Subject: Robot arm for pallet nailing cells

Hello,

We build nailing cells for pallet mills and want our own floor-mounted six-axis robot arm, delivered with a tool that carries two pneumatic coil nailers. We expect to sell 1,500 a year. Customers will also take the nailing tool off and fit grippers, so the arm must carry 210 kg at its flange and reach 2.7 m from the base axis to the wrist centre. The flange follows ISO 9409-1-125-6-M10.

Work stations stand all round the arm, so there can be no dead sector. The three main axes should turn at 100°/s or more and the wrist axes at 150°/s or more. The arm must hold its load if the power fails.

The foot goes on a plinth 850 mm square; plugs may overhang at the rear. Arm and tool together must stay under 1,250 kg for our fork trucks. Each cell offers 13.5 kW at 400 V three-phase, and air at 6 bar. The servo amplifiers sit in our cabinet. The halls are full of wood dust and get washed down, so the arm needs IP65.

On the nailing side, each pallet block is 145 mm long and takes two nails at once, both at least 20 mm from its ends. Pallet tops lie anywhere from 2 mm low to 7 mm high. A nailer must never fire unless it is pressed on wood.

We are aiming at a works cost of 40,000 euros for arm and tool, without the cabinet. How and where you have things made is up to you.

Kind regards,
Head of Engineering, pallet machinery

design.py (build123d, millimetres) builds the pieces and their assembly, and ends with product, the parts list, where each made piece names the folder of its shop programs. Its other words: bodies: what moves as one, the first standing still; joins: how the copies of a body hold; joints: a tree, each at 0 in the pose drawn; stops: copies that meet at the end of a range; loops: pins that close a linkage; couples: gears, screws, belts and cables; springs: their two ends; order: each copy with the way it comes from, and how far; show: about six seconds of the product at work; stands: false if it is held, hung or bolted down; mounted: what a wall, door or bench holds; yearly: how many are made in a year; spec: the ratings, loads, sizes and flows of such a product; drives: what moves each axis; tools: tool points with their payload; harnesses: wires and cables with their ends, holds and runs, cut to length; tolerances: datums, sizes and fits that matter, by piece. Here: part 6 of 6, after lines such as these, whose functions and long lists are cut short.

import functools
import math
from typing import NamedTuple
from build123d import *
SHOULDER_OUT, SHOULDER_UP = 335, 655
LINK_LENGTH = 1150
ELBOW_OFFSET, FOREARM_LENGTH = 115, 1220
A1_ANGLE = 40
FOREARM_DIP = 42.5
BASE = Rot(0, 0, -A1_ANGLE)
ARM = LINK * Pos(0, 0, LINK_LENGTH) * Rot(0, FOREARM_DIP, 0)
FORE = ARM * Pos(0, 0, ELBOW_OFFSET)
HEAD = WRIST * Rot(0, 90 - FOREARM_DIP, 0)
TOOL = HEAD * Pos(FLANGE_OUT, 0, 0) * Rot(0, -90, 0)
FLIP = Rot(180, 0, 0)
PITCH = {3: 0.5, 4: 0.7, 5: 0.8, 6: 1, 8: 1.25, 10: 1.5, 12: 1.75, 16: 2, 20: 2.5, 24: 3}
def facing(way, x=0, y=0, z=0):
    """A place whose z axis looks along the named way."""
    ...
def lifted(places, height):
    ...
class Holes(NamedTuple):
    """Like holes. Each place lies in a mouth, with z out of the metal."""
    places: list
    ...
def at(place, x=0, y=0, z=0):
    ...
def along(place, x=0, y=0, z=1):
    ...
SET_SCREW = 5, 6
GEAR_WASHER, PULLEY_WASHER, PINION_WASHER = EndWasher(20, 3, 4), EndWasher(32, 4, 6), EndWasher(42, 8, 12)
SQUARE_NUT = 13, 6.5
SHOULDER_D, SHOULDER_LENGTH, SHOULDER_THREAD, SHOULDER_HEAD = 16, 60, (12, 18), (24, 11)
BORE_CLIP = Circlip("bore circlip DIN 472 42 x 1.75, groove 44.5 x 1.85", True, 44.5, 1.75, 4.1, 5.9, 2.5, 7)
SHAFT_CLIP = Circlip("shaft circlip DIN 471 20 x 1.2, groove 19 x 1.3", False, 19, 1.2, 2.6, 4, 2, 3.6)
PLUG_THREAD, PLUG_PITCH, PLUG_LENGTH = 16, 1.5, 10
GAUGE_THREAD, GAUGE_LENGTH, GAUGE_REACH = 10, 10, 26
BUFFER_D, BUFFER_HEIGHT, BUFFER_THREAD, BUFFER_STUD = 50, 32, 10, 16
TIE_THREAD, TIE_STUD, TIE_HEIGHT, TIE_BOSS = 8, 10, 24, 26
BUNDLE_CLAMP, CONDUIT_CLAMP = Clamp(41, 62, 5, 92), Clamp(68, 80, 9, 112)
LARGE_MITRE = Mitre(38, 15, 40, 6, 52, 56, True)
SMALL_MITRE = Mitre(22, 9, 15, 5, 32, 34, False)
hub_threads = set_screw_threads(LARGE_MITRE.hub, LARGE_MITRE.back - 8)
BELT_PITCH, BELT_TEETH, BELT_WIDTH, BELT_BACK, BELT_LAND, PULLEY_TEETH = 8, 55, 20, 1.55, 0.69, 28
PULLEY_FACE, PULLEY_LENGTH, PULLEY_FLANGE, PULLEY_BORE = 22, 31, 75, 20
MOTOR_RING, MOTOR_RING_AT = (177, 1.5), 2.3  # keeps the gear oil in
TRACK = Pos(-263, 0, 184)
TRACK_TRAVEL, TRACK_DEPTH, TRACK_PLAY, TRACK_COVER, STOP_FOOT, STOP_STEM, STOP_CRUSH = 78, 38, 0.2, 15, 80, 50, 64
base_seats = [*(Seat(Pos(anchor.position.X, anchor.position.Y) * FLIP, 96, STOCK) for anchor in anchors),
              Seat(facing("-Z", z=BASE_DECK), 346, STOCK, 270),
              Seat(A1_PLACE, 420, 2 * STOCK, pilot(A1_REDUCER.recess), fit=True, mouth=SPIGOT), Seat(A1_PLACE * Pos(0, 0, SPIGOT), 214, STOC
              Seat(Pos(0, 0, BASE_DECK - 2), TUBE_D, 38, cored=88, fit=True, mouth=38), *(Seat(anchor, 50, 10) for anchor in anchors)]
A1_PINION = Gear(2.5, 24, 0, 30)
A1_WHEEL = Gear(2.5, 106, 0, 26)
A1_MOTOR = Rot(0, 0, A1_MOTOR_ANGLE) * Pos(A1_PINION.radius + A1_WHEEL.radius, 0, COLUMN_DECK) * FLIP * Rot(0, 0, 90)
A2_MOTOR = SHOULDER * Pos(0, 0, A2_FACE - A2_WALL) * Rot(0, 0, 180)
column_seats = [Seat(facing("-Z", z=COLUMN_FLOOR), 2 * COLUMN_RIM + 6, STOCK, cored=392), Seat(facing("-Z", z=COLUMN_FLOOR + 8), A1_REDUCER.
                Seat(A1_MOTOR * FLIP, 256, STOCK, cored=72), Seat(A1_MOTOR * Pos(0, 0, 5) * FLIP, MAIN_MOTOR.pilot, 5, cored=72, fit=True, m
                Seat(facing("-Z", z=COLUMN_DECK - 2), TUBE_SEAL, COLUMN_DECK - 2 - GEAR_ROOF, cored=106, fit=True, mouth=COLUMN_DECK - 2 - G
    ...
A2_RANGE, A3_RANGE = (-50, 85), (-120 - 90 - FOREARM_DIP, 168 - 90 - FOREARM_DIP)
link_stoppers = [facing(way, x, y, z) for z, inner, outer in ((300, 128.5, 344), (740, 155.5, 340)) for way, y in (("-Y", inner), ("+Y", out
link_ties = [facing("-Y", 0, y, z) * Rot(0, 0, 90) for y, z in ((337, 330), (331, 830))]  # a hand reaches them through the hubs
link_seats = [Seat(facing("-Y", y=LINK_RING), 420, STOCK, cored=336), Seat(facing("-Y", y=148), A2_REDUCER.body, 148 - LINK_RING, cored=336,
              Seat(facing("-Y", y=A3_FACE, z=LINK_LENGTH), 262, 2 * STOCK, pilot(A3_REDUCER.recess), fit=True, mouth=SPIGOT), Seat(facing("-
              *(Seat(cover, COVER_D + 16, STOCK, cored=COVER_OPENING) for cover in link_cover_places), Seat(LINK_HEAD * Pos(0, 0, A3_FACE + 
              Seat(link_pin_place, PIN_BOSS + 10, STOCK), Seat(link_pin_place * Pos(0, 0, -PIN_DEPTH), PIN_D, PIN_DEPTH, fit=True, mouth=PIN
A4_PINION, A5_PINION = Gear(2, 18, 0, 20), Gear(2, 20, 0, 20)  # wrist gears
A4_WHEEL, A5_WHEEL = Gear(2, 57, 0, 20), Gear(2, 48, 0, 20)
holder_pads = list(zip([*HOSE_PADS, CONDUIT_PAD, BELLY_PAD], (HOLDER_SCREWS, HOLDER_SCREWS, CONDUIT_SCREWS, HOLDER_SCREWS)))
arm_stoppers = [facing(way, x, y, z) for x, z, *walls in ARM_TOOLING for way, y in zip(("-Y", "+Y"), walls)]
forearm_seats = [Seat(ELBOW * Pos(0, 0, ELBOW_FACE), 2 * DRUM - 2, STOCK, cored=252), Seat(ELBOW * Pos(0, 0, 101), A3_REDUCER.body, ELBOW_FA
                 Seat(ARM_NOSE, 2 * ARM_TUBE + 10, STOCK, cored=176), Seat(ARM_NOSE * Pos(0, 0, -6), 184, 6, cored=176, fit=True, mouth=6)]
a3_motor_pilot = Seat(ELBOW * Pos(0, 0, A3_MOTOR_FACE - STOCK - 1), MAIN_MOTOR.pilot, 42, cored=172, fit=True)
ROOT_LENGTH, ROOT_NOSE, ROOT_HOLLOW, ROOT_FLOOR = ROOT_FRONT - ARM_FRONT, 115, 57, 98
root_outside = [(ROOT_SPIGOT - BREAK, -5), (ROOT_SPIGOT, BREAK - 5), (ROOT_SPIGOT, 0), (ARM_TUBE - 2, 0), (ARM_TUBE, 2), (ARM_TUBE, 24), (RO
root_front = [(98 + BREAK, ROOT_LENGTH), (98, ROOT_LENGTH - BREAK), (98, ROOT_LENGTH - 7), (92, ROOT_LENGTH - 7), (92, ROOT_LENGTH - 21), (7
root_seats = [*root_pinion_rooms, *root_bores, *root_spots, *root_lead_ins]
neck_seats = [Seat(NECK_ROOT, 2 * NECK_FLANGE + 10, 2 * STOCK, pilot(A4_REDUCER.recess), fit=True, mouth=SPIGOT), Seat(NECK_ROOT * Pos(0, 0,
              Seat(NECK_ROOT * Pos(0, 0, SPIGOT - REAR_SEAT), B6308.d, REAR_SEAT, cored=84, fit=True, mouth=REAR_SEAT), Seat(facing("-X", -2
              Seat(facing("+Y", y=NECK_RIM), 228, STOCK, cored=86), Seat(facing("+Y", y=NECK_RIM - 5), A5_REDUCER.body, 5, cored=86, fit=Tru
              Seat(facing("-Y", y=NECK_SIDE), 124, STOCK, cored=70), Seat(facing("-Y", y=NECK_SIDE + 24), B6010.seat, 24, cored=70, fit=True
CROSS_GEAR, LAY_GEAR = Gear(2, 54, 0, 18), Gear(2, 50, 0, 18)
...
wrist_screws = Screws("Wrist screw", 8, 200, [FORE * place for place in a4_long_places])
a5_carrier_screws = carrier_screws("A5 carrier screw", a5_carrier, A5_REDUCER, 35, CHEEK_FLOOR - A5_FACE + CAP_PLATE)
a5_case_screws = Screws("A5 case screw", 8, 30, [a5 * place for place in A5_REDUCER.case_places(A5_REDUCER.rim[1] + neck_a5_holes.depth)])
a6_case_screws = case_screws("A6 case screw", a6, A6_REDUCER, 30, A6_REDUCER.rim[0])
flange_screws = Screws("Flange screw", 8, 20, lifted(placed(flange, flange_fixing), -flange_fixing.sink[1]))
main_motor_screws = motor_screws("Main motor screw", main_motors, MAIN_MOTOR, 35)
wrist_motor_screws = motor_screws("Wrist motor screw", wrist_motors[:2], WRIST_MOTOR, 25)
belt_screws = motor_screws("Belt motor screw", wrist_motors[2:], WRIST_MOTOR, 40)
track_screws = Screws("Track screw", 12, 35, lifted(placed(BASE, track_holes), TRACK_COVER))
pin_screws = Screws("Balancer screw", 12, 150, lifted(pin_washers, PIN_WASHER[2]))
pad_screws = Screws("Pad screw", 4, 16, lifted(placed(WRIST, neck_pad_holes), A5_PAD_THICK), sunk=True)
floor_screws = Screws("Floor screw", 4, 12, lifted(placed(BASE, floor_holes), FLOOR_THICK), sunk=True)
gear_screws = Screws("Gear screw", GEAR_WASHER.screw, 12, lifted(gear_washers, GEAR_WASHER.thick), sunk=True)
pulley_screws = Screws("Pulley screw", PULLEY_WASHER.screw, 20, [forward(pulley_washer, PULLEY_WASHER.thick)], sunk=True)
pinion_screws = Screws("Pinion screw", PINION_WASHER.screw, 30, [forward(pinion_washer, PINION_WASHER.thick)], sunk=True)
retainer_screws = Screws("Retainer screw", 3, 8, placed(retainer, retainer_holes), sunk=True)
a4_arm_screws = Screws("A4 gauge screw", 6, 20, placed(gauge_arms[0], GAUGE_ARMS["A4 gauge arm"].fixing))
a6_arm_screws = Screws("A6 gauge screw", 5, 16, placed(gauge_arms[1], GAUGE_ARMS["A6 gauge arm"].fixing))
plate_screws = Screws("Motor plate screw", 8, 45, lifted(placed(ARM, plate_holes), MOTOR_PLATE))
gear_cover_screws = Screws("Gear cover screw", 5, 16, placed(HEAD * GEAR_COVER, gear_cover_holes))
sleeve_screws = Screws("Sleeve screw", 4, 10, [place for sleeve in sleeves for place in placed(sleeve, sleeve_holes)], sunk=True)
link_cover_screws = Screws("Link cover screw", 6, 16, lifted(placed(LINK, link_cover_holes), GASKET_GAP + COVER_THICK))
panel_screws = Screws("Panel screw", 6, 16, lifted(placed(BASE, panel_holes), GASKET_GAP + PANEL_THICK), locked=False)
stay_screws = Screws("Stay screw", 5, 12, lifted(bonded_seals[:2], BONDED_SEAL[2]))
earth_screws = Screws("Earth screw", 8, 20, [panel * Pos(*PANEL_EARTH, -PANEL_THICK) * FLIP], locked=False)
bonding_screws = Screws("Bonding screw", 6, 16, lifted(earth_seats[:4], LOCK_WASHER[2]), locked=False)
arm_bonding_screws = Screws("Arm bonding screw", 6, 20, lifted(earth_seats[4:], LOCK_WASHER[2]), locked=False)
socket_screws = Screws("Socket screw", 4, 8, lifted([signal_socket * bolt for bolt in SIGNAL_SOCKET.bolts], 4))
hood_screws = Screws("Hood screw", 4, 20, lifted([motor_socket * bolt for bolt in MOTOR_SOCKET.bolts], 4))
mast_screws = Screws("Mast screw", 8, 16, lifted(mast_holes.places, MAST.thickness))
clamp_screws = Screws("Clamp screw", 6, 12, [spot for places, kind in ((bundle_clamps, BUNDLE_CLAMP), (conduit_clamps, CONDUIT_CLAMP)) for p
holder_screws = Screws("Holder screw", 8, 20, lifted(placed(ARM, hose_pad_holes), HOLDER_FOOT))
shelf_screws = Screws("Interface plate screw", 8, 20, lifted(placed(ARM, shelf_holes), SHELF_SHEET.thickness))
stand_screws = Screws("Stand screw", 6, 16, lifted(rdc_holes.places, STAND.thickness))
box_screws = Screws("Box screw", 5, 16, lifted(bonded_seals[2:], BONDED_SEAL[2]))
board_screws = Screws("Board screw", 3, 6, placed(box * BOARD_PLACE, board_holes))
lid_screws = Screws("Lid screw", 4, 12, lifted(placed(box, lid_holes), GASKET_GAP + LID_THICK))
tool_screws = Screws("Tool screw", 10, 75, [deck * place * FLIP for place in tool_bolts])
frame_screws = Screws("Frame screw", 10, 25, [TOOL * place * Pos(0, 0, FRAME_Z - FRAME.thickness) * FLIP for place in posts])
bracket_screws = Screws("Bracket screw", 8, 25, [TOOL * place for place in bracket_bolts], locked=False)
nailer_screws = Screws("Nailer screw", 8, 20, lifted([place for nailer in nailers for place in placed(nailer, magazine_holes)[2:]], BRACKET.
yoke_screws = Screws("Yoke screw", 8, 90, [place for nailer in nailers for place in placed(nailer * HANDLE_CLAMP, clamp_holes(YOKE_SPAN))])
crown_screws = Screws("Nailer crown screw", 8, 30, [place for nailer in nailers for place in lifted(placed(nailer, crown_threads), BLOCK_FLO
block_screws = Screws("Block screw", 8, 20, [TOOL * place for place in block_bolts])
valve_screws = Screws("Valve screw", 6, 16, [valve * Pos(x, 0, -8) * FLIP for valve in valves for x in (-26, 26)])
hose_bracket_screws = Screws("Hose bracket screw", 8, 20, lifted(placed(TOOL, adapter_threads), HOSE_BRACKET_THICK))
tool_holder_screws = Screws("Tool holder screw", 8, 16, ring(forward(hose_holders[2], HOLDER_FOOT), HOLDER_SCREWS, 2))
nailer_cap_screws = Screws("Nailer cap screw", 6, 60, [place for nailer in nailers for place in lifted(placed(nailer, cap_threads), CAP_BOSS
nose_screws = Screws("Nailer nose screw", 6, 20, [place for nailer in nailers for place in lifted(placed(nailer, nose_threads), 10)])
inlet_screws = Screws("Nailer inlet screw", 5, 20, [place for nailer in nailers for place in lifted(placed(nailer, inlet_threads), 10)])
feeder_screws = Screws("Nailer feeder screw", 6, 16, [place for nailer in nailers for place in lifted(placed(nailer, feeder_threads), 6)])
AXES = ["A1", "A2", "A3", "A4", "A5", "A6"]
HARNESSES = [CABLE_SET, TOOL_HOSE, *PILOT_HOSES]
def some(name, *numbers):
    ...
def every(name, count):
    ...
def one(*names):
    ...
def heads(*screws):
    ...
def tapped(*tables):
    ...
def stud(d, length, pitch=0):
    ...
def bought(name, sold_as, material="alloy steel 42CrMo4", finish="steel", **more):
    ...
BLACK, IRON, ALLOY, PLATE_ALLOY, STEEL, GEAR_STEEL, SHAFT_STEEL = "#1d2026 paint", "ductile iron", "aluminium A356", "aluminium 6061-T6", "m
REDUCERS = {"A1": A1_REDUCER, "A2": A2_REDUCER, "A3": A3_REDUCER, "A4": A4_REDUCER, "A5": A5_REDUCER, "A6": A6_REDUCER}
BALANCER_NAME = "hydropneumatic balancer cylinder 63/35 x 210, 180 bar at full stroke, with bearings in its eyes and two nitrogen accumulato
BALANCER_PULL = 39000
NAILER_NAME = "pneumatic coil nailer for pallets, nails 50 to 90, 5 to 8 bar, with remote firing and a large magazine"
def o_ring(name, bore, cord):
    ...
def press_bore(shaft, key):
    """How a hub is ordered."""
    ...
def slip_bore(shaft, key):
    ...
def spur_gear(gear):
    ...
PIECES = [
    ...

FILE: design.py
    bought("Needle bearing", "drawn cup needle bearing HK 2016", "bearing steel 100Cr6"),
    bought("A5 bevel gear", f"spiral bevel gearbox set 1:1, m2 z38, lapped pair, {press_bore(LARGE_MITRE.bore, LARGE_MITRE.key)}, two M5 in the hub", GEAR_STEEL, threads=tapped(hub_threads._replace(depth=SET_SCREW[1]))),
    bought("A6 bevel gear", f"spiral bevel gearbox set 1:1, m2 z22, lapped pair, {press_bore(SMALL_MITRE.bore, SMALL_MITRE.key)}", GEAR_STEEL),
    bought("Mitre gear", f"mitre gear m2 z22, case-hardened and ground, {press_bore(SMALL_MITRE.bore, SMALL_MITRE.key)}", GEAR_STEEL),
    # the spur gears run at 9 to 21 m/s, so their flanks are ground after hardening; a gear maker supplies them
    *(bought(name, f"{spur_gear(wheel.gear)}, {(press_bore if wheel.pressed else slip_bore)(wheel.bore, wheel.key)}", GEAR_STEEL) for name, wheel in WHEELS.items()),
    bought("A1 wheel", f"{spur_gear(A1_WHEEL)}, centre gear for the hollow reducer, bore 130 H6, six holes of 9 on 150", GEAR_STEEL),
    bought("A6 pulley", f"timing pulley HTD 8M, {PULLEY_TEETH} teeth, 20 mm belt, one flange, {slip_bore(PULLEY_BORE, 6)}", "steel C45", "blackened steel"),
    *(bought(name, f"countersunk shaft end washer {kind.d} x {kind.thick} for M{kind.screw}", "steel C45", "blackened steel")
      for name, kind in (("Gear washer", GEAR_WASHER), ("Pulley washer", PULLEY_WASHER), ("Pinion washer", PINION_WASHER))),
    bought("Set screw", "set screw ISO 4029 M5x6, cup point, with thread lock", finish="blackened steel", threads=stud(*SET_SCREW)),
    bought("Lock washer", "serrated lock washer DIN 6798 A 6.4, zinc-plated", "spring steel", "zinc steel"),
    bought("Tie mount", "heavy-duty cable tie mount, turning cradle on an M8 stud with thread lock", "PA6-GF30", "black plastic", threads=stud(TIE_THREAD, TIE_STUD)),
    bought("Hood gland", "EMC cable gland M50 x 1.5 with a sealing insert for 3 x 14 and 3 x 10 mm, IP66", "brass C360", "nickel", grams=260, threads=stud(HOOD_THREAD, 9, 1.5)),
    bought("Stroke buffer", "polyurethane buffer ring for a 16 mm rod, 15.5 x 24 x 5, 90 Shore A", "TPU", "black rubber"),
    bought("Contact sensor", "fail-safe inductive sensor M12 x 1, flush, 4 mm, 24 V DC, two OSSD outputs, PL d, M12 plug", "brass C360", "nickel", grams=30,
           threads=[{"male": True, "d": SENSOR_THREAD, "pitch": SENSOR_PITCH, "from": [0, 0, SENSOR_LENGTH - SENSOR_DEPTH - 10], "to": [0, 0, -SENSOR_DEPTH]}]),
    bought("Sensor nut", "thin nut M12x1, hexagon 17, 4 thick", "brass C360", "nickel", threads=tapped(Holes([FLIP], SENSOR_THREAD, SENSOR_NUT[1], pitch=SENSOR_PITCH))),
    bought("Toothed belt", f"timing belt HTD 8M, {BELT_WIDTH} wide, endless, {BELT_TEETH * BELT_PITCH} long, {BELT_TEETH} teeth", "rubber CR", "black rubber", flexible=True),
    o_ring("Motor O-ring", *MOTOR_RING), o_ring("Sleeve O-ring", *SLEEVE_RING), bought("Hole stopper", "rubber stopper 6.8 x 6", "rubber NBR", "black rubber"),
    bought("Bonded seal", "bonded seal M5, 5.7 x 10 x 1, nitrile", STEEL, "zinc steel"),
    bought("Pulley shim", "spacer ring 20 x 26 x 3", "spring steel"), bought("Bearing shim", "shim ring 70 x 90 x 2, DIN 988", "spring steel"), bought("Balancer spacer", "spacer ring 50 x 62 x 6"),
    *(bought(name, f"shim ring {size} x 2, DIN 988, in steps of 0.05", "spring steel") for name, size in (("Shaft shim", "20 x 28"), ("Bevel shim", "40 x 50"), ("Mitre shim", "15 x 21"))),
    *(bought(name, f"rotary shaft seal DIN 3760 A {size}", "rubber FKM", "black rubber") for name, size in (("Tube seal", "100x120x12"), ("Shaft seal", "20x42x7"), ("Side seal", "50x80x7"))),
    *(bought(name, f"parallel key DIN 6885 A {size}", "steel C45") for name, size in (("Motor key", "10x8x32"), ("Shaft key", "6x6x20"), ("Tube key", "5x5x20"), ("Wheel key", "6x6x14"), ("Mitre key", "5x5x12"))),
    {"Plate dowel": {"bought": "ISO2338 8x28"}, "Tool dowel": {"bought": "ISO2338 10x20"}, "Anchor washer": {"bought": "ISO7089 M24", "finish": "blackened steel"},
     "Earth nut": {"bought": "ISO4032 M8"}, "Bracket nut": {"bought": "ISO7040 M8"}, "Clinch nut": {"bought": "CLINCH M5"}},
    bought("Panel nut", "thin panel nut M20x1.5, hexagon 24, 3 thick", "brass C360", "nickel", threads=tapped(Holes([FLIP], SOCKET_THREAD, SOCKET_NUT[1], pitch=SOCKET_PITCH))),
    bought("Cable gland", "EMC cable gland M12 x 1.5 with screen spring, cable 3 to 6.5 mm, IP68", "brass C360", "nickel", threads=stud(GLAND_THREAD, 8, 1.5)),
    bought("Square nut", "square nut DIN 557 M8", STEEL, "zinc steel", threads=tapped(Holes([FLIP], 8, SQUARE_NUT[1]))),
    bought("Guide bush", "flanged sintered bronze bush 16 x 22 x 25, flange 28 x 3", "sintered bronze", "bronze"),
    bought("Guide screw", "shoulder screw ISO 7379 16 x 60, M12, with thread lock", finish="blackened steel",
           threads=[{"male": True, "d": SHOULDER_THREAD[0], "pitch": PITCH[SHOULDER_THREAD[0]], "from": [0, 0, -SHOULDER_LENGTH], "to": [0, 0, -SHOULDER_LENGTH - SHOULDER_THREAD[1]]}]),
    bought("Anchor bolt", "bonded floor anchor with hexagon bolt M24, 8.8", finish="blackened steel"),
    bought("Oil plug", "magnetic taper plug DIN 906 M16x1.5, coated with sealant", STEEL, "blackened steel", threads=stud(PLUG_THREAD, PLUG_LENGTH, PLUG_PITCH)),
    bought("Gauge cartridge", "zeroing gauge cartridge M10 with sprung pin and cap", STEEL, "blackened steel", threads=stud(GAUGE_THREAD, GAUGE_LENGTH)),
    bought("Wrist dowel", "hardened diamond locating pin 8 x 28, shank m6, lands g6", "bearing steel 100Cr6"),
    bought("Notch pin", "hardened zeroing pin 6 x 12 with a vee notch", "bearing steel 100Cr6"),
    bought("Stop buffer", "polyurethane stop buffer 50 x 32, M10", "TPU", "black rubber", threads=stud(BUFFER_THREAD, BUFFER_STUD)),
    bought("Stop block", "precrushed aluminium honeycomb block 90 x 38 x 64, crush strength 38 MPa", "aluminium 5052-H32", "aluminium", grams=160),
    bought("Stop pad", "polyurethane stop pad 44 x 36 x 5, steel-backed, two countersunk holes", "TPU", "black rubber"),
    *(bought(name, kind.name, "spring steel", "blackened steel", flexible=kind is not SHAFT_CLIP) for name, kind in (("Bore circlip", BORE_CLIP), ("Shaft circlip", SHAFT_CLIP))),
    bought("Balancer barrel", BALANCER_NAME, finish=BLACK, grams=14000,
           threads=tapped(Holes(lifted(accumulator_places, 8), ACCUMULATOR_THREAD, 14, pitch=1.5))), bought("Balancer rod", BALANCER_NAME, finish="chrome", grams=5000), bought("Balancer accumulator", BALANCER_NAME, finish=BLACK, grams=2500,
           threads=[{"male": True, "d": ACCUMULATOR_THREAD, "pitch": 1.5, "from": [0, 0, 8], "to": [0, 0, -4]}]),
    bought("Motor socket", MOTOR_SOCKET.name, "aluminium A380", "grey paint", grams=380), bought("Signal socket", SIGNAL_SOCKET.name, "aluminium A380", "grey paint", grams=190),
    bought("Signal plug", SIGNAL_SOCKET.name, "aluminium A380", "grey paint", grams=230),
    *(bought(name, f"{kind}, screened, potted at the back, with M20 thread and flange seal", "brass C360", "nickel", grams=grams, threads=stud(SOCKET_THREAD, 10, SOCKET_PITCH))
      for name, kind, grams in (("Data socket", "M23 panel socket, 12 contacts", 60), ("Valve socket", "M12 panel socket, 8 contacts", 35))),
    bought("Air coupling", "bulkhead coupling M20x1.5 for 10 mm hose, 16 bar, with flange seal", "brass C360", "nickel", grams=140, threads=stud(SOCKET_THREAD, 10, SOCKET_PITCH)),
    *(bought(name, f"{kind} {bore} mm", "PA6", "black plastic") for name, kind, bore in (("Bundle clamp", "split cable clamp with rubber insert,", BUNDLE_CLAMP.bore), ("Conduit clamp", "split conduit clamp with swivel insert,", CONDUIT_D),
      ("Conduit holder", "hinged conduit holder with swivel insert,", CONDUIT_D), ("Bundle holder", "hinged cable holder,", BRANCH_D), ("Hose holder", "hinged conduit holder,", HOSE_D))),
    bought("Board spacer", "male-female hexagon standoff M3 x 8 + 4", "brass C360", "brass", threads=stud(3, SPACER_STUD) + tapped(Holes([Pos(0, 0, SPACER)], 3, SPACER_TAP))),
    bought("Firing valve", "pneumatic solenoid valve 3/2, G1/4, 24 V DC 4 W, closed at rest", PLATE_ALLOY, "aluminium", grams=260),
    bought("Nailer body", NAILER_NAME, "aluminium A380", "#e0741c paint", grams=2300, threads=tapped(cap_threads, nose_threads, inlet_threads)), bought("Nailer cap", NAILER_NAME, "aluminium A380", "black paint", grams=600, threads=tapped(crown_threads)),
    bought("Nailer inlet", NAILER_NAME, "aluminium A380", "aluminium", grams=200), bought("Nailer nose", NAILER_NAME, finish="blackened steel", threads=tapped(feeder_threads)),
    bought("Nailer magazine", NAILER_NAME, "aluminium A380", "black paint", grams=2600, threads=tapped(magazine_holes)), bought("Nail coil", NAILER_NAME, STEEL, "blackened steel", grams=1200),
]


def case_side(axis):
    return one(f"{axis} reducer case", f"{axis} output seal")


def carrier_side(axis):
    return one(f"{axis} reducer carrier", f"{axis} front main bearing", f"{axis} rear main bearing") + every(f"{axis} cycloid disc", 2) + every(f"{axis} crankshaft", 3)


def stator_side(size, k):
    return [f"{size} motor {name}-{k}" for name in ("housing", "stator", "brake", "resolver")] + some(f"{size} motor bearing", 2 * k - 1, 2 * k)


def nailer(k):
    return [f"{name}-{k}" for name in ("Nailer body", "Nailer cap", "Nailer inlet", "Nailer nose", "Nailer magazine", "Nail coil")]


def pivot(k):
    return [f"{name}-{k}" for name in ("Balancer pin", "Balancer spacer", "Pin washer", "Balancer screw")]


def gear_end(k):
    return [f"{name}-{k}" for name in ("Mitre key", "Gear washer", "Gear screw")]


def span(screws, first, last):
    return some(screws.name, *range(first, last + 1))


INNER, OUTER = "Shaft bearing inner ring", "Shaft bearing outer ring"
BODIES = {
    "base": one("Base"),
    "trailing stop": one("Trailing stop"),
    "column": [*one("Rotating column", "A1 O-ring", "A2 face O-ring", "Tube seal", "Cable mast", "Box stand", "Resolver box", "Lid gasket", "Box lid", "Resolver board", "Conduit clamp", "Oil plug", "Notch pin"),
               *pivot(1), *case_side("A1"), *carrier_side("A2"), *stator_side("Main", 1), *stator_side("Main", 2), "Bundle clamp-2", *every("Board spacer", 6), *every("Cable gland", BOARD_SOCKETS), "Gauge cartridge-2",
               *some("Motor O-ring", 1, 2), *every("Clinch nut", 4), *some("Bonded seal", 3, 4, 5, 6), *some("Bonding screw", 1, 2), *some("Lock washer", 1, 2), *some("Tie mount", 1, 2, 3, 10),
               *heads(a1_case_screws, a2_carrier_screws, mast_screws, stand_screws, box_screws, board_screws, lid_screws), *span(main_motor_screws, 1, 8), *span(clamp_screws, 3, 6)],
    "link": [*one("Link arm", "A2 O-ring", "A3 face O-ring"), *some("Bonding screw", 3, 4), *some("Lock washer", 3, 4), *some("Tie mount", 4, 5), *every("Cover gasket", 2),
             *every("Hole stopper", 8), *case_side("A2"), *carrier_side("A3"), *every("Link cover", 4), *some("Conduit clamp", 2, 3), *some("Oil plug", 2, 3),
             *every("Stop buffer", 4), *pivot(2), "Gauge cartridge-3", "Notch pin-2", *heads(a2_case_screws, a3_carrier_screws, link_cover_screws), *span(clamp_screws, 7, 10)],
    "arm": [*one("Forearm", "Wrist root", "Motor plate", "A3 O-ring", "A4 O-ring", "Conduit holder", "Bundle holder", "Interface plate", "Signal socket", "Signal plug", "Toothed belt", "Wrist dowel", "A4 gauge arm"),
            *case_side("A3"), *case_side("A4"), *stator_side("Main", 3), "Motor O-ring-3", "Arm bonding screw-1", "Lock washer-5", *some("Tie mount", 6, 7, 8, 9), *every("Bore circlip", 8), "Bearing retainer-1",
            *some("Hole stopper", *range(9, 15)), *some("Panel nut", 5, 6),
            *(copy for k in (1, 2, 3) for copy in stator_side("Wrist", k)), *some(OUTER, 1, 2, 3, 4, 5, 10), "Wheel bearing outer ring-1", *every("Shaft seal", 3), *every("Plate dowel", 2), *some("Oil plug", 4, 5, 6, 7),
            "Gauge cartridge-4", "Notch pin-3", *every("Square nut", 4), *every("Hose holder", 2), *some("Air coupling", 3, 4),
            *heads(a3_case_screws, a4_case_screws, wrist_screws, wrist_motor_screws, belt_screws, plate_screws, holder_screws, shelf_screws, a4_arm_screws, socket_screws, retainer_screws), *span(main_motor_screws, 9, 12)],
    "wrist": [*one("Wrist body", "A5 O-ring", "A4 face O-ring", "Bearing shim", "Rear tube bearing outer ring", "Front tube bearing outer ring", "Side bearing outer ring", "Side seal"), *carrier_side("A4"), *case_side("A5"),
              *some("Oil plug", 8, 9), *some("Notch pin", 4, 5), *every("Stop pad", 2), *heads(a4_carrier_screws, a5_case_screws, pad_screws)],
    "head": [*one("Swing frame", "A5 cap", "Gear cover", "Gear gasket", "A6 O-ring", "A5 face O-ring", "Side bearing inner ring", "A6 gauge arm"), *carrier_side("A5"), *case_side("A6"), *every("Bearing sleeve", 2), *some(OUTER, 6, 7, 8, 9),
             "Oil plug-10", *some("Gauge cartridge", 5, 6), *every("Sleeve O-ring", 2), *some("Bore circlip", 9, 10), *heads(a5_carrier_screws, a6_case_screws, gear_cover_screws, sleeve_screws, a6_arm_screws)],

    "flange": [*one("Tool flange", "A6 face O-ring", "Tool dowel", "Tool adapter", "Tool deck", "Hose bracket", "Contact sensor", "Sensor nut"), *carrier_side("A6"), *every("Guide bush", 4), *every("Tool spring", 4), *every("Firing valve", 2),
               "Hose holder-3", "Oil plug-12", "Notch pin-6", *heads(flange_screws, tool_screws, valve_screws, hose_bracket_screws, tool_holder_screws)],
    "nailing head": ["Tool frame-1", *every("Tool post", 4), *every("Guide screw", 4), *every("Stroke buffer", 4), *every("Bracket nut", 8), *nailer(1), *nailer(2),
                     *(copy for name in ("Nailer bracket", "Nailer block", "Handle saddle", "Handle yoke") for copy in every(name, 2)),
                     *heads(frame_screws, bracket_screws, nailer_screws, yoke_screws, crown_screws, block_screws, nailer_cap_screws, nose_screws, inlet_screws, feeder_screws)],
    "A1 input": one("A1 input gear", "A1 wheel") + heads(a1_wheel_screws),
    "A1 rotor": one("Main motor rotor", "Motor key", "A1 pinion", "Pinion washer", "Pinion screw"),
    "A2 rotor": ["Main motor rotor-2", "Motor key-2", "A2 input gear-1"],
    "A3 rotor": ["Main motor rotor-3", "Motor key-3", "A3 input gear-1"],
    "A4 input": one("A4 input gear", "A4 wheel", "Wheel key"),
    "A4 rotor": [*one("Wrist motor rotor", "Drive tube", "A4 pinion shaft", "A4 pinion", "Shaft key"), *gear_end(5), *some(INNER, 1, 2), *some("Set screw", 5, 6)],
    "A5 input": ["A5 input gear-1", "A5 bevel gear-2", "Bevel shim-2", "Shaft key-5", *some("Set screw", 3, 4)],
    "A5 tube": [*one("A5 tube", "A5 wheel", "A5 bevel gear", "Rear tube bearing inner ring", "Front tube bearing inner ring", "Wheel bearing inner ring", "Needle bearing", "Bevel shim"), *some("Wheel key", 2, 3),
                *some("Set screw", 1, 2)],
    "A5 rotor": ["Wrist motor rotor-2", "Drive tube-2", "A5 pinion shaft-1", "A5 pinion-1", "Shaft key-2", *gear_end(6), *some(INNER, 3, 4), *some("Set screw", 7, 8)],
    "A6 input": ["A6 input gear-1", "Mitre gear-2", *gear_end(4), "Mitre shim-3"],
    "A6 lay shaft": ["Cross shaft-2", "Lay gear-1", "Mitre gear-1", *gear_end(3), "Mitre shim-2", "Wheel key-5", *some(INNER, 8, 9)],
    "A6 cross shaft": ["Cross shaft-1", "Cross gear-1", "A6 bevel gear-2", *gear_end(2), "Mitre shim-1", "Wheel key-4", *some(INNER, 6, 7)],
    "A6 shaft": [*one("A6 inner shaft", "A6 drive tube", "A6 stub shaft", "A6 bevel gear", "Tube key", "Pulley shim"), *gear_end(1), "A6 pulley-2", "Shaft key-4", *every("Shaft circlip", 4), *every("Shaft shim", 2), *some(INNER, 5, 10)],
    "A6 rotor": ["Wrist motor rotor-3", "Shaft key-3", *one("A6 pulley", "Pulley washer", "Pulley screw")],
    "balancer barrel": one("Balancer barrel") + every("Balancer accumulator", 2),
    "balancer rod": one("Balancer rod"),
}


def hinge(name, on, moves, place, travel=None, way=1):
    return {"name": name, "type": "hinge", "on": on, "moves": moves, "at": at(place), "axis": along(place, z=way), **({"range": list(travel)} if travel else {})}


def spindle(name, on, place, way=1):
    return hinge(name, on, name, place, way=way)


A5_SWING = 90 - FOREARM_DIP
# The controller ends each range; just beyond it, A1 meets its trailing stop, A2 and A3 their buffers, and A5 its pads
JOINTS = [
    hinge("A1", "base", "column", a1, (-185 - A1_ANGLE, 185 - A1_ANGLE)), hinge("A2", "column", "link", a2, A2_RANGE), hinge("A3", "link", "arm", a3, A3_RANGE, -1),
    hinge("A4", "arm", "wrist", a4, (-350, 350), -1), hinge("A5", "wrist", "head", a5, (-125 - A5_SWING, 125 - A5_SWING), -1), hinge("A6", "head", "flange", a6, (-350, 350), -1),
    spindle("A1 input", "column", a1_wheel), spindle("A1 rotor", "column", a1_pinion), spindle("A2 rotor", "column", A2_MOTOR), spindle("A3 rotor", "arm", main_motors[2]),
    spindle("A4 input", "arm", a4, -1), spindle("A4 rotor", "arm", pinion_shafts[0]),
    spindle("A5 input", "wrist", a5_mitre), spindle("A5 tube", "arm", tube_mitre), spindle("A5 rotor", "arm", pinion_shafts[1], -1),
    spindle("A6 input", "head", a6_mitre), spindle("A6 lay shaft", "head", cross_shafts[1]), spindle("A6 cross shaft", "head", cross_shafts[0]),
    spindle("A6 shaft", "arm", inner_shaft, -1), spindle("A6 rotor", "arm", wrist_rotors[2], -1),
    hinge("balancer swing", "column", "balancer barrel", facing("+Y", *at(BALANCER)), (-20, 20)),
    {"name": "balancer stroke", "type": "slide", "on": "balancer barrel", "moves": "balancer rod", "at": at(BALANCER, z=BARREL_END), "axis": along(BALANCER), "range": [0, 210]},
    {"name": "A1 stop", "type": "slide", "on": "base", "moves": "trailing stop", "at": at(BASE * TRACK), "axis": along(BASE, 0, 1, 0), "range": [-TRACK_TRAVEL, TRACK_TRAVEL], "holds_by": "load"},  # the column's post pushes it
    {"name": "tool stroke", "type": "slide", "on": "flange", "moves": "nailing head", "at": at(deck), "axis": along(TOOL), "range": [0, TOOL_STROKE]},
]
STOPS = [*({"joint": "A1 stop", "at": way * TRACK_TRAVEL, "between": ["Trailing stop-1", f"Stop block-{k}"]} for k, way in ((1, 1), (2, -1))),
         {"joint": "tool stroke", "at": 0, "between": one("Guide screw", "Guide bush")}, {"joint": "tool stroke", "at": TOOL_STROKE, "between": one("Stroke buffer", "Tool deck")}]


def reduction(follows, axis, way):
    """way 1: the carrier is the output; way -1: the case is."""
    return {"follows": follows, "drive": axis, "ratio": way * REDUCERS[axis].ratio, "between": one(f"{axis} input gear", "A2 reducer case" if axis == "A2" else f"{axis} cycloid disc"), "unit": True}


def mesh(follows, drive, pinion, wheel, ratio=1):
    return {"follows": follows, "drive": drive, "ratio": -ratio, "between": [pinion, wheel]}


def bevels(follows, drive, axis):
    return mesh(follows, drive, *every(f"{axis} bevel gear", 2)) | {"unit": True}


# Turning A4 also drives A5 and A6 a little, and turning A5 drives A6; the controller makes up for it. Each couple follows one axis only
COUPLES = [
    reduction("A1 input", "A1", -1), mesh("A1 rotor", "A1 input", "A1 pinion-1", "A1 wheel-1", A1_WHEEL.teeth / A1_PINION.teeth), reduction("A2 rotor", "A2", -1), reduction("A3 rotor", "A3", -1),
    reduction("A4 input", "A4", 1), mesh("A4 rotor", "A4 input", "A4 pinion-1", "A4 wheel-1", A4_WHEEL.teeth / A4_PINION.teeth),
    reduction("A5 input", "A5", 1), bevels("A5 tube", "A5 input", "A5"), mesh("A5 rotor", "A5 tube", "A5 pinion-1", "A5 wheel-1", A5_WHEEL.teeth / A5_PINION.teeth),
    reduction("A6 input", "A6", 1), mesh("A6 lay shaft", "A6 input", "Mitre gear-1", "Mitre gear-2"), mesh("A6 cross shaft", "A6 lay shaft", "Cross gear-1", "Lay gear-1", LAY_GEAR.teeth / CROSS_GEAR.teeth),
    bevels("A6 shaft", "A6 cross shaft", "A6"), {"follows": "A6 rotor", "drive": "A6 shaft", "between": every("A6 pulley", 2), "belt": "Toothed belt-1"},
]


def drive(axis, size, k, rated, peak, speed, **more):
    return {"joint": axis, "by": [f"{size} motor stator-{k}", f"{size} motor rotor-{k}"], "rated": rated, "peak": peak, "speed": speed, "brake": True, **more}


PRESSED = [("Cable tube-1", "Base-1"), ("Tube seal-1", "Rotating column-1"), ("Side seal-1", "Wrist body-1"), ("Balancer pin-1", "Rotating column-1"), ("Balancer pin-2", "Link arm-1"), ("Tool dowel-1", "Tool flange-1"),
           ("A4 wheel-1", "A4 input gear-1"), ("A5 wheel-1", "A5 tube-1"), ("A6 stub shaft-1", "A6 drive tube-1"),
           ("Wrist dowel-1", "Forearm-1"), *((copy, "Tool adapter-1") for copy in every("Guide bush", 4)),
           *zip(every("Stroke buffer", 4), every("Guide screw", 4)),
           *zip(every("Notch pin", 6), one("Rotating column", "Link arm", "Forearm", "Wrist body", "A5 reducer case", "Tool flange")),
           ("A4 pinion-1", "A4 pinion shaft-1"), ("A5 pinion-1", "A5 pinion shaft-1"), ("Cross gear-1", "Cross shaft-1"), ("Lay gear-1", "Cross shaft-2"), ("A5 bevel gear-1", "A5 tube-1"), ("A5 bevel gear-2", "A5 input gear-1"),
           *zip(every("A6 bevel gear", 2) + every("Mitre gear", 2), ("A6 inner shaft-1", "Cross shaft-1", "Cross shaft-2", "A6 input gear-1")),
           *zip(every(INNER, 10), [*some("A4 pinion shaft", 1, 1), *some("A5 pinion shaft", 1, 1), "A6 inner shaft-1", *some("Cross shaft", 1, 1, 2, 2), "A6 stub shaft-1"]),
           *zip(some(OUTER, 1, 2, 3, 4, 6, 7, 8, 9, 10), ["Wrist root-1"] * 4 + some("Bearing sleeve", 1, 1, 2, 2) + ["Motor plate-1"]), ("Side bearing outer ring-1", "Wrist body-1"),
           *((copy, "A5 tube-1") for copy in one("Rear tube bearing inner ring", "Front tube bearing inner ring", "Wheel bearing inner ring", "Needle bearing")),
           *((copy, "Wrist root-1") for copy in every("Shaft seal", 3)), *((copy, "Forearm-1") for copy in every("Plate dowel", 2)),
           *((copy, "Box stand-1") for copy in every("Clinch nut", 4)), *zip(every("Hole stopper", len(stoppers)), ["Link arm-1"] * len(link_stoppers) + ["Forearm-1"] * len(arm_stoppers))]


def put(copies, place=None, travel=0, way=1):
    """The copies come in along the z axis of a place."""
    return {"put": [copies] if isinstance(copies, str) else copies, **({"from": along(place, z=way), "travel": travel} if place else {})}


def group(name, steps, place=None, travel=0, way=1):
    return [{"group": name, "steps": steps}, put(f"@{name}", place, travel, way)]


def screw_in(screws, first=1, last=0, travel=0):
    return put(span(screws, first, last or len(screws.places)), screws.places[first - 1], travel or screws.length + 20)


def one_by_one(screws, travel=0):
    return each(screws.name, screws.places, range(1, len(screws.places) + 1), travel or screws.length + 20)


def each(name, places, numbers, travel=30):
    return [put(f"{name}-{k}", places[k - 1], travel) for k in numbers]


def bearing(k, place, travel, way=1):
    return put([f"{INNER}-{k}", f"{OUTER}-{k}"], place, travel, way)


def rings(name, place, travel, way=1):
    return put(one(f"{name} inner ring", f"{name} outer ring"), place, travel, way)


def reducer(axis, place, *more):
    return [put(case_side(axis) + carrier_side(axis) + one(f"{axis} input gear")), put(f"{axis} O-ring-1", place, 60), put(f"{axis} face O-ring-1", place, 20, -1), *more]


def motor(size, k, key, *more):
    return [put(stator_side(size, k) + [f"{size} motor rotor-{k}"]), *(each("Motor O-ring", main_motors, [k], 80) if size == "Main" else []), *key, *more]


def fit_gear(k, gear):
    """Key, gear, end washer and screw."""
    return [*each("Mitre key", mitre_keys, [k], 10), put(gear, gear_washers[k - 1], 30), *each("Gear washer", gear_washers, [k], 10), screw_in(gear_screws, k, k)]


def opened(k):
    return put(f"Shaft circlip-{k}") | {"in_place": "opened"}


def cartridge(k, mitre, wheel):
    """The sleeve stands on the press. Its first bearing goes down to the shoulder, the shaft into that, backed through the shoulder's opening, and the second bearing on to both."""
    line = cross_lines[k - 1]
    return [*group(f"cartridge {k}", [put(f"Bearing sleeve-{k}"), bearing(4 + 2 * k, line, 60), put(f"Cross shaft-{k}", line, 90), bearing(5 + 2 * k, line, 50), put(f"Bore circlip-{8 + k}", line, 40),
                                      put(f"Sleeve O-ring-{k}", line, 70, -1), put(f"Mitre shim-{k}", line, 30, -1), *fit_gear(k + 1, mitre), *each("Wheel key", short_keys, [k + 3], 10)], line, 120),
            screw_in(sleeve_screws, 3 * k - 2, 3 * k, 50), put(wheel, line, 40)]


def clamp(name, places, k, screws):
    return [put(f"{name}-{k}", places[k - 1], 20), screw_in(clamp_screws, screws, screws + 1)]


ahead, down = FORE * facing("+X"), TOOL * FLIP
# A bearing is pressed by the ring that is tight: on to its shaft first where the outer ring slides, or with a sleeve behind its inner ring
WRIST_ORDER = [
    put("Wrist body-1"), *each("Stop pad", a5_pads, (1, 2), 20), *one_by_one(pad_screws), rings("Side bearing", side_bearing, 40), put("Side seal-1", side_bearing, 20),
    *group("wrist core", [put("A5 tube-1"), put("Needle bearing-1", ahead, 30), rings("Rear tube bearing", ahead, 150, -1), rings("Front tube bearing", ahead, 50), put("Bevel shim-1", ahead, 30),
                          *each("Wheel key", short_keys, [3], 10), put("A5 bevel gear-1", ahead, 30), *each("Set screw", set_screws, (1, 2), 10),
                          *group("inner shaft", [put("A6 inner shaft-1"), *fit_gear(1, "A6 bevel gear-1")], ahead, 600)], ahead, 380, -1),
    put("Bearing shim-1", ahead, 230, -1), opened(2),
    *group("A5 gear unit", reducer("A5", a5, *each("Notch pin", notches, [5], 20), put("Bevel shim-2", a5, 40), *each("Shaft key", long_keys, [5], 10), put("A5 bevel gear-2", a5, 40),
                                   *each("Set screw", set_screws, (3, 4), 10)), a5, 80, -1), screw_in(a5_case_screws),
    *group("A4 gear unit", reducer("A4", a4, *each("Wheel key", short_keys, [1], 10), put("A4 wheel-1", a4, 30)), a4, 260), *one_by_one(a4_carrier_screws),
    *each("Wheel key", short_keys, [2], 10), put("A5 wheel-1", ahead, 160, -1), rings("Wheel bearing", ahead, 90, -1), put("Shaft shim-2", ahead, 80, -1),
    *group("root", [put("Wrist root-1"), put(some("Bore circlip", 1, 3, 5), ahead, 100), *(bearing(k, ahead, 100) for k in (2, 4)), put(some("Bore circlip", 2, 4), ahead, 100),
                    *(step for k in (4, 5) for step in group(f"A{k} pinion", [put(f"A{k} pinion shaft-1"), *fit_gear(k + 1, f"A{k} pinion-1")], ahead, 200)),
                    put(some("Bore circlip", 6, 7), ahead, 80, -1), *(bearing(k, ahead, 80, -1) for k in (1, 3))], ahead, 210, -1),
    *one_by_one(a4_case_screws), *each("Notch pin", notches, [4], 20), bearing(5, ahead, 110, -1), put("Shaft shim-1", ahead, 100, -1), opened(1), put("Bore circlip-8", ahead, 100, -1), put(every("Shaft seal", 3), ahead, 100, -1),
    # the first sleeve goes into the side bearing while the swing frame is still loose; only then is the frame screwed to the reducer
    put("Swing frame-1", HEAD * facing("+X"), 260), put("A5 cap-1", cap, 40), *cartridge(1, "A6 bevel gear-2", "Cross gear-1"), screw_in(a5_carrier_screws), *cartridge(2, "Mitre gear-1", "Lay gear-1"),
    put("Gear gasket-1", cross_line, 20), put("Gear cover-1", cross_line, 20), screw_in(gear_cover_screws),
    *group("A6 gear unit", reducer("A6", a6, put("Mitre shim-3", a6, 30), *fit_gear(4, "Mitre gear-2")), a6, 80, -1), screw_in(a6_case_screws),
    *group("mounting flange", [put("Tool flange-1"), put("Tool dowel-1", down, 20), *each("Notch pin", notches, [6], 20)], flange, 20), screw_in(flange_screws),
    *each("Oil plug", oil_plugs, (6, 7, 8, 9, 10, 12), 20),
    put("A6 gauge arm-1", gauge_arms[1], 20), screw_in(a6_arm_screws), *each("Gauge cartridge", gauges, (5, 6), 40),
]
BELT_ORDER = [
    put("Motor plate-1"), *group("A6 stub", [put("A6 stub shaft-1"), opened(3), bearing(10, ahead, 90)], ahead, 40), put("Bearing retainer-1", ahead, 90), screw_in(retainer_screws), put("Pulley shim-1", ahead, 90),
    *each("Shaft key", long_keys, [4], 10), put(every("Square nut", 4), ahead, 20), *each("Tie mount", tie_mounts, [9], 20),
    *group("A6 motor", motor("Wrist", 3, each("Shaft key", long_keys, [3], 10), put("A6 pulley-1", ahead, 40), put("Pulley washer-1", ahead, 10), screw_in(pulley_screws)), ahead, 70, -1), put("Toothed belt-1", ahead, 80),
    put("A6 pulley-2", ahead, 70), opened(4), *each("Tube key", tube_keys, [1], 10), put("A6 drive tube-1", ahead, 40), screw_in(belt_screws, travel=200),
]
ARM_ORDER = [
    put("Forearm-1"), *each("Hole stopper", stoppers, range(9, 15)), *each("Notch pin", notches, [3], 20), put("Wrist dowel-1", ahead, 20), *group("A3 gear unit", reducer("A3", a3), a3, 120, -1), screw_in(a3_case_screws),
    *group("A3 motor", motor("Main", 3, each("Motor key", main_keys, [3], 10)), main_motors[2], 280, -1), screw_in(main_motor_screws, 9, 12),
    *group("in-line wrist", WRIST_ORDER, ahead, 60), *one_by_one(wrist_screws), put("A4 gauge arm-1", gauge_arms[0], 20), screw_in(a4_arm_screws), *each("Gauge cartridge", gauges, [4], 40),
    put(every("Plate dowel", 2), ahead, 20, -1), *group("belt drive", BELT_ORDER, ahead, 880, -1), screw_in(plate_screws),
    *(step for k in (1, 2) for step in (*group(f"A{k + 3} motor", motor("Wrist", k, each("Shaft key", long_keys, [k], 10), put(f"Drive tube-{k}", ahead, 40),
                                                                  *each("Set screw", set_screws, (2 * k + 3, 2 * k + 4), 10)), ahead, 880, -1),
                                        screw_in(wrist_motor_screws, 4 * k - 3, 4 * k, 200))),
    *each("Oil plug", oil_plugs, (4, 5), 20), *each("Tie mount", tie_mounts, (6, 7, 8), 20),
    *(step for k, (copy, (place, _)) in enumerate(zip(["Hose holder-1", "Hose holder-2", "Conduit holder-1", "Bundle holder-1"], holder_pads)) for step in (put(copy, ARM * place, 20), screw_in(holder_screws, 2 * k + 1, 2 * k + 2))),
    *group("interface", [put("Interface plate-1"), put(some("Air coupling", 3, 4), shelf, 40), put(some("Panel nut", 5, 6), shelf, 30, -1), put("Signal socket-1", shelf, 30), screw_in(socket_screws)], shelf, 200, -1),
    screw_in(shelf_screws),
]


def nailer_order(k):
    outward, upward = nailers[k - 1] * facing("-Y"), nailers[k - 1] * BRACKET_PLACE
    pair = lambda screws, travel=0: screw_in(screws, 2 * k - 1, 2 * k, travel)
    return [put(nailer(k)[:4]), screw_in(nailer_cap_screws, 4 * k - 3, 4 * k), screw_in(nose_screws, 4 * k - 3, 4 * k), pair(inlet_screws), put(nailer(k)[4:], outward, 80), pair(feeder_screws, 17),
            put(f"Nailer bracket-{k}", outward, 300), pair(nailer_screws), put(f"Handle saddle-{k}", outward, 100), put(f"Handle yoke-{k}", upward, 60), pair(yoke_screws),
            put(f"Nailer block-{k}", nailers[k - 1] * NAILER, 20), pair(crown_screws)]


ORDER = [
    *group("pedestal", [put("Rotating column-1"), *each("Notch pin", notches, [1], 20), put("Tube seal-1", a1, 100, -1),
                        *group("A1 gear unit", reducer("A1", a1, put("A1 wheel-1", a1, 30), screw_in(a1_wheel_screws)), a1, 150, -1), screw_in(a1_case_screws),
                        *group("foot", [put("Base-1"), put("Cable tube-1", a1, 50), *each("Oil plug", oil_plugs, [11], 20), *each("Gauge cartridge", gauges, [1], 40),
                                        put(every("Stop block", 2), a1, 50), put("Trailing stop-1", a1, 50), put("Track cover-1", a1, 80), screw_in(track_screws)], a1, 210, -1), screw_in(a1_carrier_screws, travel=280),
                        put("Base floor-1", base_floor, 20), screw_in(floor_screws)]),
    *each("Anchor washer", [a1] * 8, range(1, 9)), *each("Anchor bolt", [a1] * 8, range(1, 9), 60), *each("Oil plug", oil_plugs, [1], 20), *each("Gauge cartridge", gauges, [2], 40),
    *each("Tie mount", tie_mounts, (1, 2, 3), 20), put("Cable mast-1", a1, 80), {"put": heads(mast_screws), "path": [[-140, 0, 0], [0, 0, 260]]},
    *group("A1 motor", motor("Main", 1, each("Motor key", main_keys, [1], 10), put("A1 pinion-1", A1_MOTOR, 50), put("Pinion washer-1", A1_MOTOR, 10), screw_in(pinion_screws)), a1, 330), screw_in(main_motor_screws, 1, 4, 300),
    put("Balancer pin-1", a2, 100), *each("Tie mount", tie_mounts, [10], 20),
    *group("link", [put("Link arm-1"), *each("Hole stopper", stoppers, range(1, 9)), *each("Oil plug", oil_plugs, (2, 3), 20), *each("Stop buffer", buffers, (1, 2, 3, 4), 20), put("Balancer pin-2", a2, 100),
                    *({"put": [f"Tie mount-{k}"], "path": [[0, -30, 0], [0, 0, hub - at(place)[2]], [0, 120, 0]]} for k, place, hub in zip((4, 5), link_ties, (0, LINK_LENGTH))),
                    *each("Notch pin", notches, [2], 20), *each("Gauge cartridge", gauges, [3], 40), *group("A2 gear unit", reducer("A2", a2), a2, 80, -1), screw_in(a2_case_screws)], a2, 420), screw_in(a2_carrier_screws, travel=260),
    *group("A2 motor", motor("Main", 2, each("Motor key", main_keys, [2], 10)), a2, 300, -1), screw_in(main_motor_screws, 5, 8, 300),
    *group("arm", ARM_ORDER, a3, 60), screw_in(a3_carrier_screws, travel=170),
    put(every("Balancer spacer", 2), a2, 60), put(one("Balancer barrel", "Balancer rod") + every("Balancer accumulator", 2), a2, 70), put(every("Pin washer", 2), a2, 15), screw_in(pin_screws),
    *group("stand", [put("Box stand-1"), put(every("Clinch nut", 4), a1, 10, -1)], a1, 20), screw_in(stand_screws), put("Resolver box-1", a1, 20), put(some("Bonded seal", 3, 4, 5, 6), a1, 50), screw_in(box_screws, travel=60), put(every("Board spacer", 6), a1, 50),
    put("Resolver board-1", a1, 40), screw_in(board_screws, travel=40), put(every("Cable gland", BOARD_SOCKETS), box * facing("+X"), 15),
    # the cable set goes in here, while the base and both hubs of the link arm are open; its earth screws, clamps, covers and panel follow it
    put("Panel gasket-1", panel, 20), *each("Lock washer", earth_seats, (1, 2, 5)), *each("Lock washer", earth_seats, (3, 4), 140),
    screw_in(bonding_screws, 1, 2), screw_in(bonding_screws, 3, 4, 140), screw_in(arm_bonding_screws),
    *clamp("Bundle clamp", bundle_clamps, 2, 3), *clamp("Conduit clamp", conduit_clamps, 1, 5), put(every("Cover gasket", 2), a2, 10), *each("Link cover", link_covers, (1, 2, 3, 4), 20), screw_in(link_cover_screws),
    *clamp("Conduit clamp", conduit_clamps, 2, 7), *clamp("Conduit clamp", conduit_clamps, 3, 9),
    *group("panel", [put("Connector panel-1"), put("Motor socket-1", panel, 30), put("Hood gasket-1", socket_hood, 20),
                     *group("hood", [put("Socket hood-1"), put("Hood gland-1", hood_gland, 20)], socket_hood, 20), screw_in(hood_screws), put(one("Data socket", "Valve socket") + every("Air coupling", 2), panel, 40), put(every("Panel nut", 4), panel, 30, -1),
                     screw_in(earth_screws), *each("Earth nut", earth_nuts, (1, 2), 20), put("Cable stay-1", panel, 30, -1), put(every("Bonded seal", 2), panel, 10), screw_in(stay_screws), *clamp("Bundle clamp", bundle_clamps, 1, 1)], panel, 260), screw_in(panel_screws),
    put("Lid gasket-1", a1, 20), put("Box lid-1", a1, 20), screw_in(lid_screws),
    *group("tool head", [put("Tool adapter-1"), put(every("Guide bush", 4), TOOL, 40), put("Tool deck-1", down, 20), put(every("Tool spring", 4), down, 20), put(every("Stroke buffer", 4), down, 60),
                         put(every("Tool post", 4), down, 60), put(every("Guide screw", 4), TOOL, 130), put("Contact sensor-1", contact_sensor, 20), put("Sensor nut-1", contact_sensor, 60),
                         put(every("Firing valve", 2), down, 20), screw_in(valve_screws),
                         put("Hose bracket-1", TOOL * HOSE_BRACKET_PLACE, 20), screw_in(hose_bracket_screws), put("Hose holder-3", hose_holders[2], 20), screw_in(tool_holder_screws)], down, 30),
    screw_in(tool_screws), put("Tool frame-1", down, 80), screw_in(frame_screws),
    *(step for k in (1, 2) for step in (*group(f"nailer {k}", nailer_order(k), down, 60), {"put": span(block_screws, 2 * k - 1, 2 * k), "path": [along(TOOL, z=96), along(nailers[k - 1], 0, -260, 0)]},
                                        screw_in(bracket_screws, 4 * k - 3, 4 * k), put(some("Bracket nut", *range(4 * k - 3, 4 * k + 1)), TOOL, 20))),
    put("Signal plug-1", signal_socket, 30),
]


def over(swing, out, height, seconds, twist=0, roll=0, give=0):
    """A move that brings the wrist centre to a radius and a height, with the tool level."""
    forearm, x, z = math.hypot(FOREARM_LENGTH, ELBOW_OFFSET), out - SHOULDER_OUT, height - SHOULDER_UP
    reach = math.hypot(x, z)
    lean = math.atan2(x, z) - math.acos((LINK_LENGTH ** 2 + reach ** 2 - forearm ** 2) / (2 * LINK_LENGTH * reach))
    dip = math.degrees(math.atan2(LINK_LENGTH * math.cos(lean) - z, x - LINK_LENGTH * math.sin(lean)) + math.atan2(ELBOW_OFFSET, FOREARM_LENGTH)) - FOREARM_DIP
    angles = swing, math.degrees(lean), dip - math.degrees(lean), roll, -dip, twist
    return {"move": {axis: round(angle, 1) for axis, angle in zip(AXES, angles)} | {"tool stroke": give}, "seconds": seconds}


def nail(swing, out, seconds, twist=0):
    """Comes over a block of the pallet, presses the noses on to it, drives two nails and lifts off."""
    clear, give = NAILING_HEIGHT + 110, NAIL_PRESS
    return [over(swing, out, clear, seconds, twist), over(swing, out, NAILING_HEIGHT - give, 0.25, twist, give=give), over(swing, out, clear, 0.25, twist)]


NAILING_HEIGHT = 915  # of the wrist centre, with the noses on a pallet 144 high
SHOW = [*nail(60, 1650, 0.9), *nail(60, 2200, 0.6), *nail(38, 1950, 0.7, 90), over(-45, 1750, 1750, 1.3, roll=70), *nail(-128, 1950, 1.3, -90), {"move": dict.fromkeys(AXES, 0), "seconds": 1.7}]


def fits(*seats):
    """The bores and spigots among some seats, with their bands."""
    return [{"at": at(seat.place, (seat.island or seat.d) / 2, 0, 2 if seat.island else min(seat.height / 2, 8)), "size": "h7" if seat.island else "H7" if seat.d < 300 else "H8"} for seat in seats if seat.fit]


def centred(*seats, zone=0.04):
    """Bores that set a centre distance of gears, within their backlash of 0.2, or that carry bearings in line."""
    return [feature | {"position": zone} for feature in fits(*seats)]


def pinned(holes):
    return [{"at": at(place, z=-4), "d": holes.d, "size": "H7", "position": 0.03} for place in holes.places]

FEATURES = {"Base": fits(*base_seats), "Rotating column": [*centred(*column_seats[:4], zone=0.1), *fits(column_seats[4], column_seats[8]), *centred(column_seats[5], column_seats[11], zone=0.12)],
            "Link arm": fits(*link_seats), "Forearm": centred(*forearm_seats[:2], a3_motor_pilot, zone=0.1) + fits(*forearm_seats[2:]), "Wrist body": centred(*neck_seats, zone=0.03),
            "Wrist root": [*centred(*root_seats), {"at": [root_outside[1][0], 0, -2], "size": "h7"}, {"at": [root_front[1][0], 0, ROOT_LENGTH - 4], "size": "H7", "position": 0.04}],
            "Swing frame": centred(*head_seats[:6], zone=0.03) + centred(*head_seats[6:]), "A5 cap": [{"at": [A5_CAP.outside[0][0] / 2, 0, 8], "size": "h7"}], "Motor plate": fits(*plate_pilots, plate_bearing_seat),
            "Tool flange": [*pinned(flange_pin_hole), {"at": [FLANGE_BORE / 2, 0, FLANGE.length - 4], "size": "H7"}, {"at": [FLANGE_D / 2, 0, FLANGE.length - 8], "size": "h8"}], "Tool adapter": pinned(adapter_holes[1])}

product = {
    "name": "Six-axis industrial robot arm, 210 kg, with a twin coil nailer for pallets",
    "yearly": 1500,
    "pieces": {name: entry for entries in PIECES for name, entry in entries.items()},
    "bodies": BODIES,
    "joins": [[a, b, "press"] for a, b in PRESSED],
    "joints": JOINTS,
    "stops": STOPS,
    "springs": [{"copy": f"Tool spring-{k}", "from": ["nailing head", at(place, z=DECK_Z - SPRING_LENGTH)], "to": ["flange", at(place, z=DECK_Z)]} for k, place in enumerate(tool_posts, 1)],
    "loops": [{"between": ["balancer rod", "link"], "at": at(BALANCER, z=BALANCER_LENGTH), "axis": [0, 1, 0]}],
    "couples": COUPLES,
    # at full reach, weight and payload ask 11,200 N m of A2; the balancer carries 7,200 of them, and the drive the rest
    "drives": [drive("A1", "Main", 1, 5000, 12000, 120), drive("A2", "Main", 2, 7000, 17500, 115), drive("A3", "Main", 3, 5000, 12000, 112),
               drive("A4", "Wrist", 1, 1400, 3400, 179), drive("A5", "Wrist", 2, 1400, 3400, 172, **{"with": "A4"}), drive("A6", "Wrist", 3, 750, 1900, 220, **{"with": "A5"})],
    "tools": [{"on": "Tool flange-1", "at": at(TOOL), "payload_kg": 210}],
    "tolerances": {**{name: {"general": "ISO 2768-mK", "features": features} for name, features in FEATURES.items()}, "together": [["Forearm", "Motor plate"]]},
    "harnesses": HARNESSES,
    "order": ORDER,
    "show": SHOW,
    "stands": False,
    "mounted": one("Base") + every("Anchor bolt", 8),
    "spec": {"grams": 1120000, "volts": 400, "watts": 13500, "ip": 65, "mates": [["Tool flange-1", "PCD 125"]],
             "loads": [{"on": f"Balancer pin-{k}", "newtons": BALANCER_PULL, "way": along(BALANCER, z=way), "at": at(BALANCER, z=z)} for k, way, z in ((1, 1, 0), (2, -1, BALANCER_LENGTH))]},
}
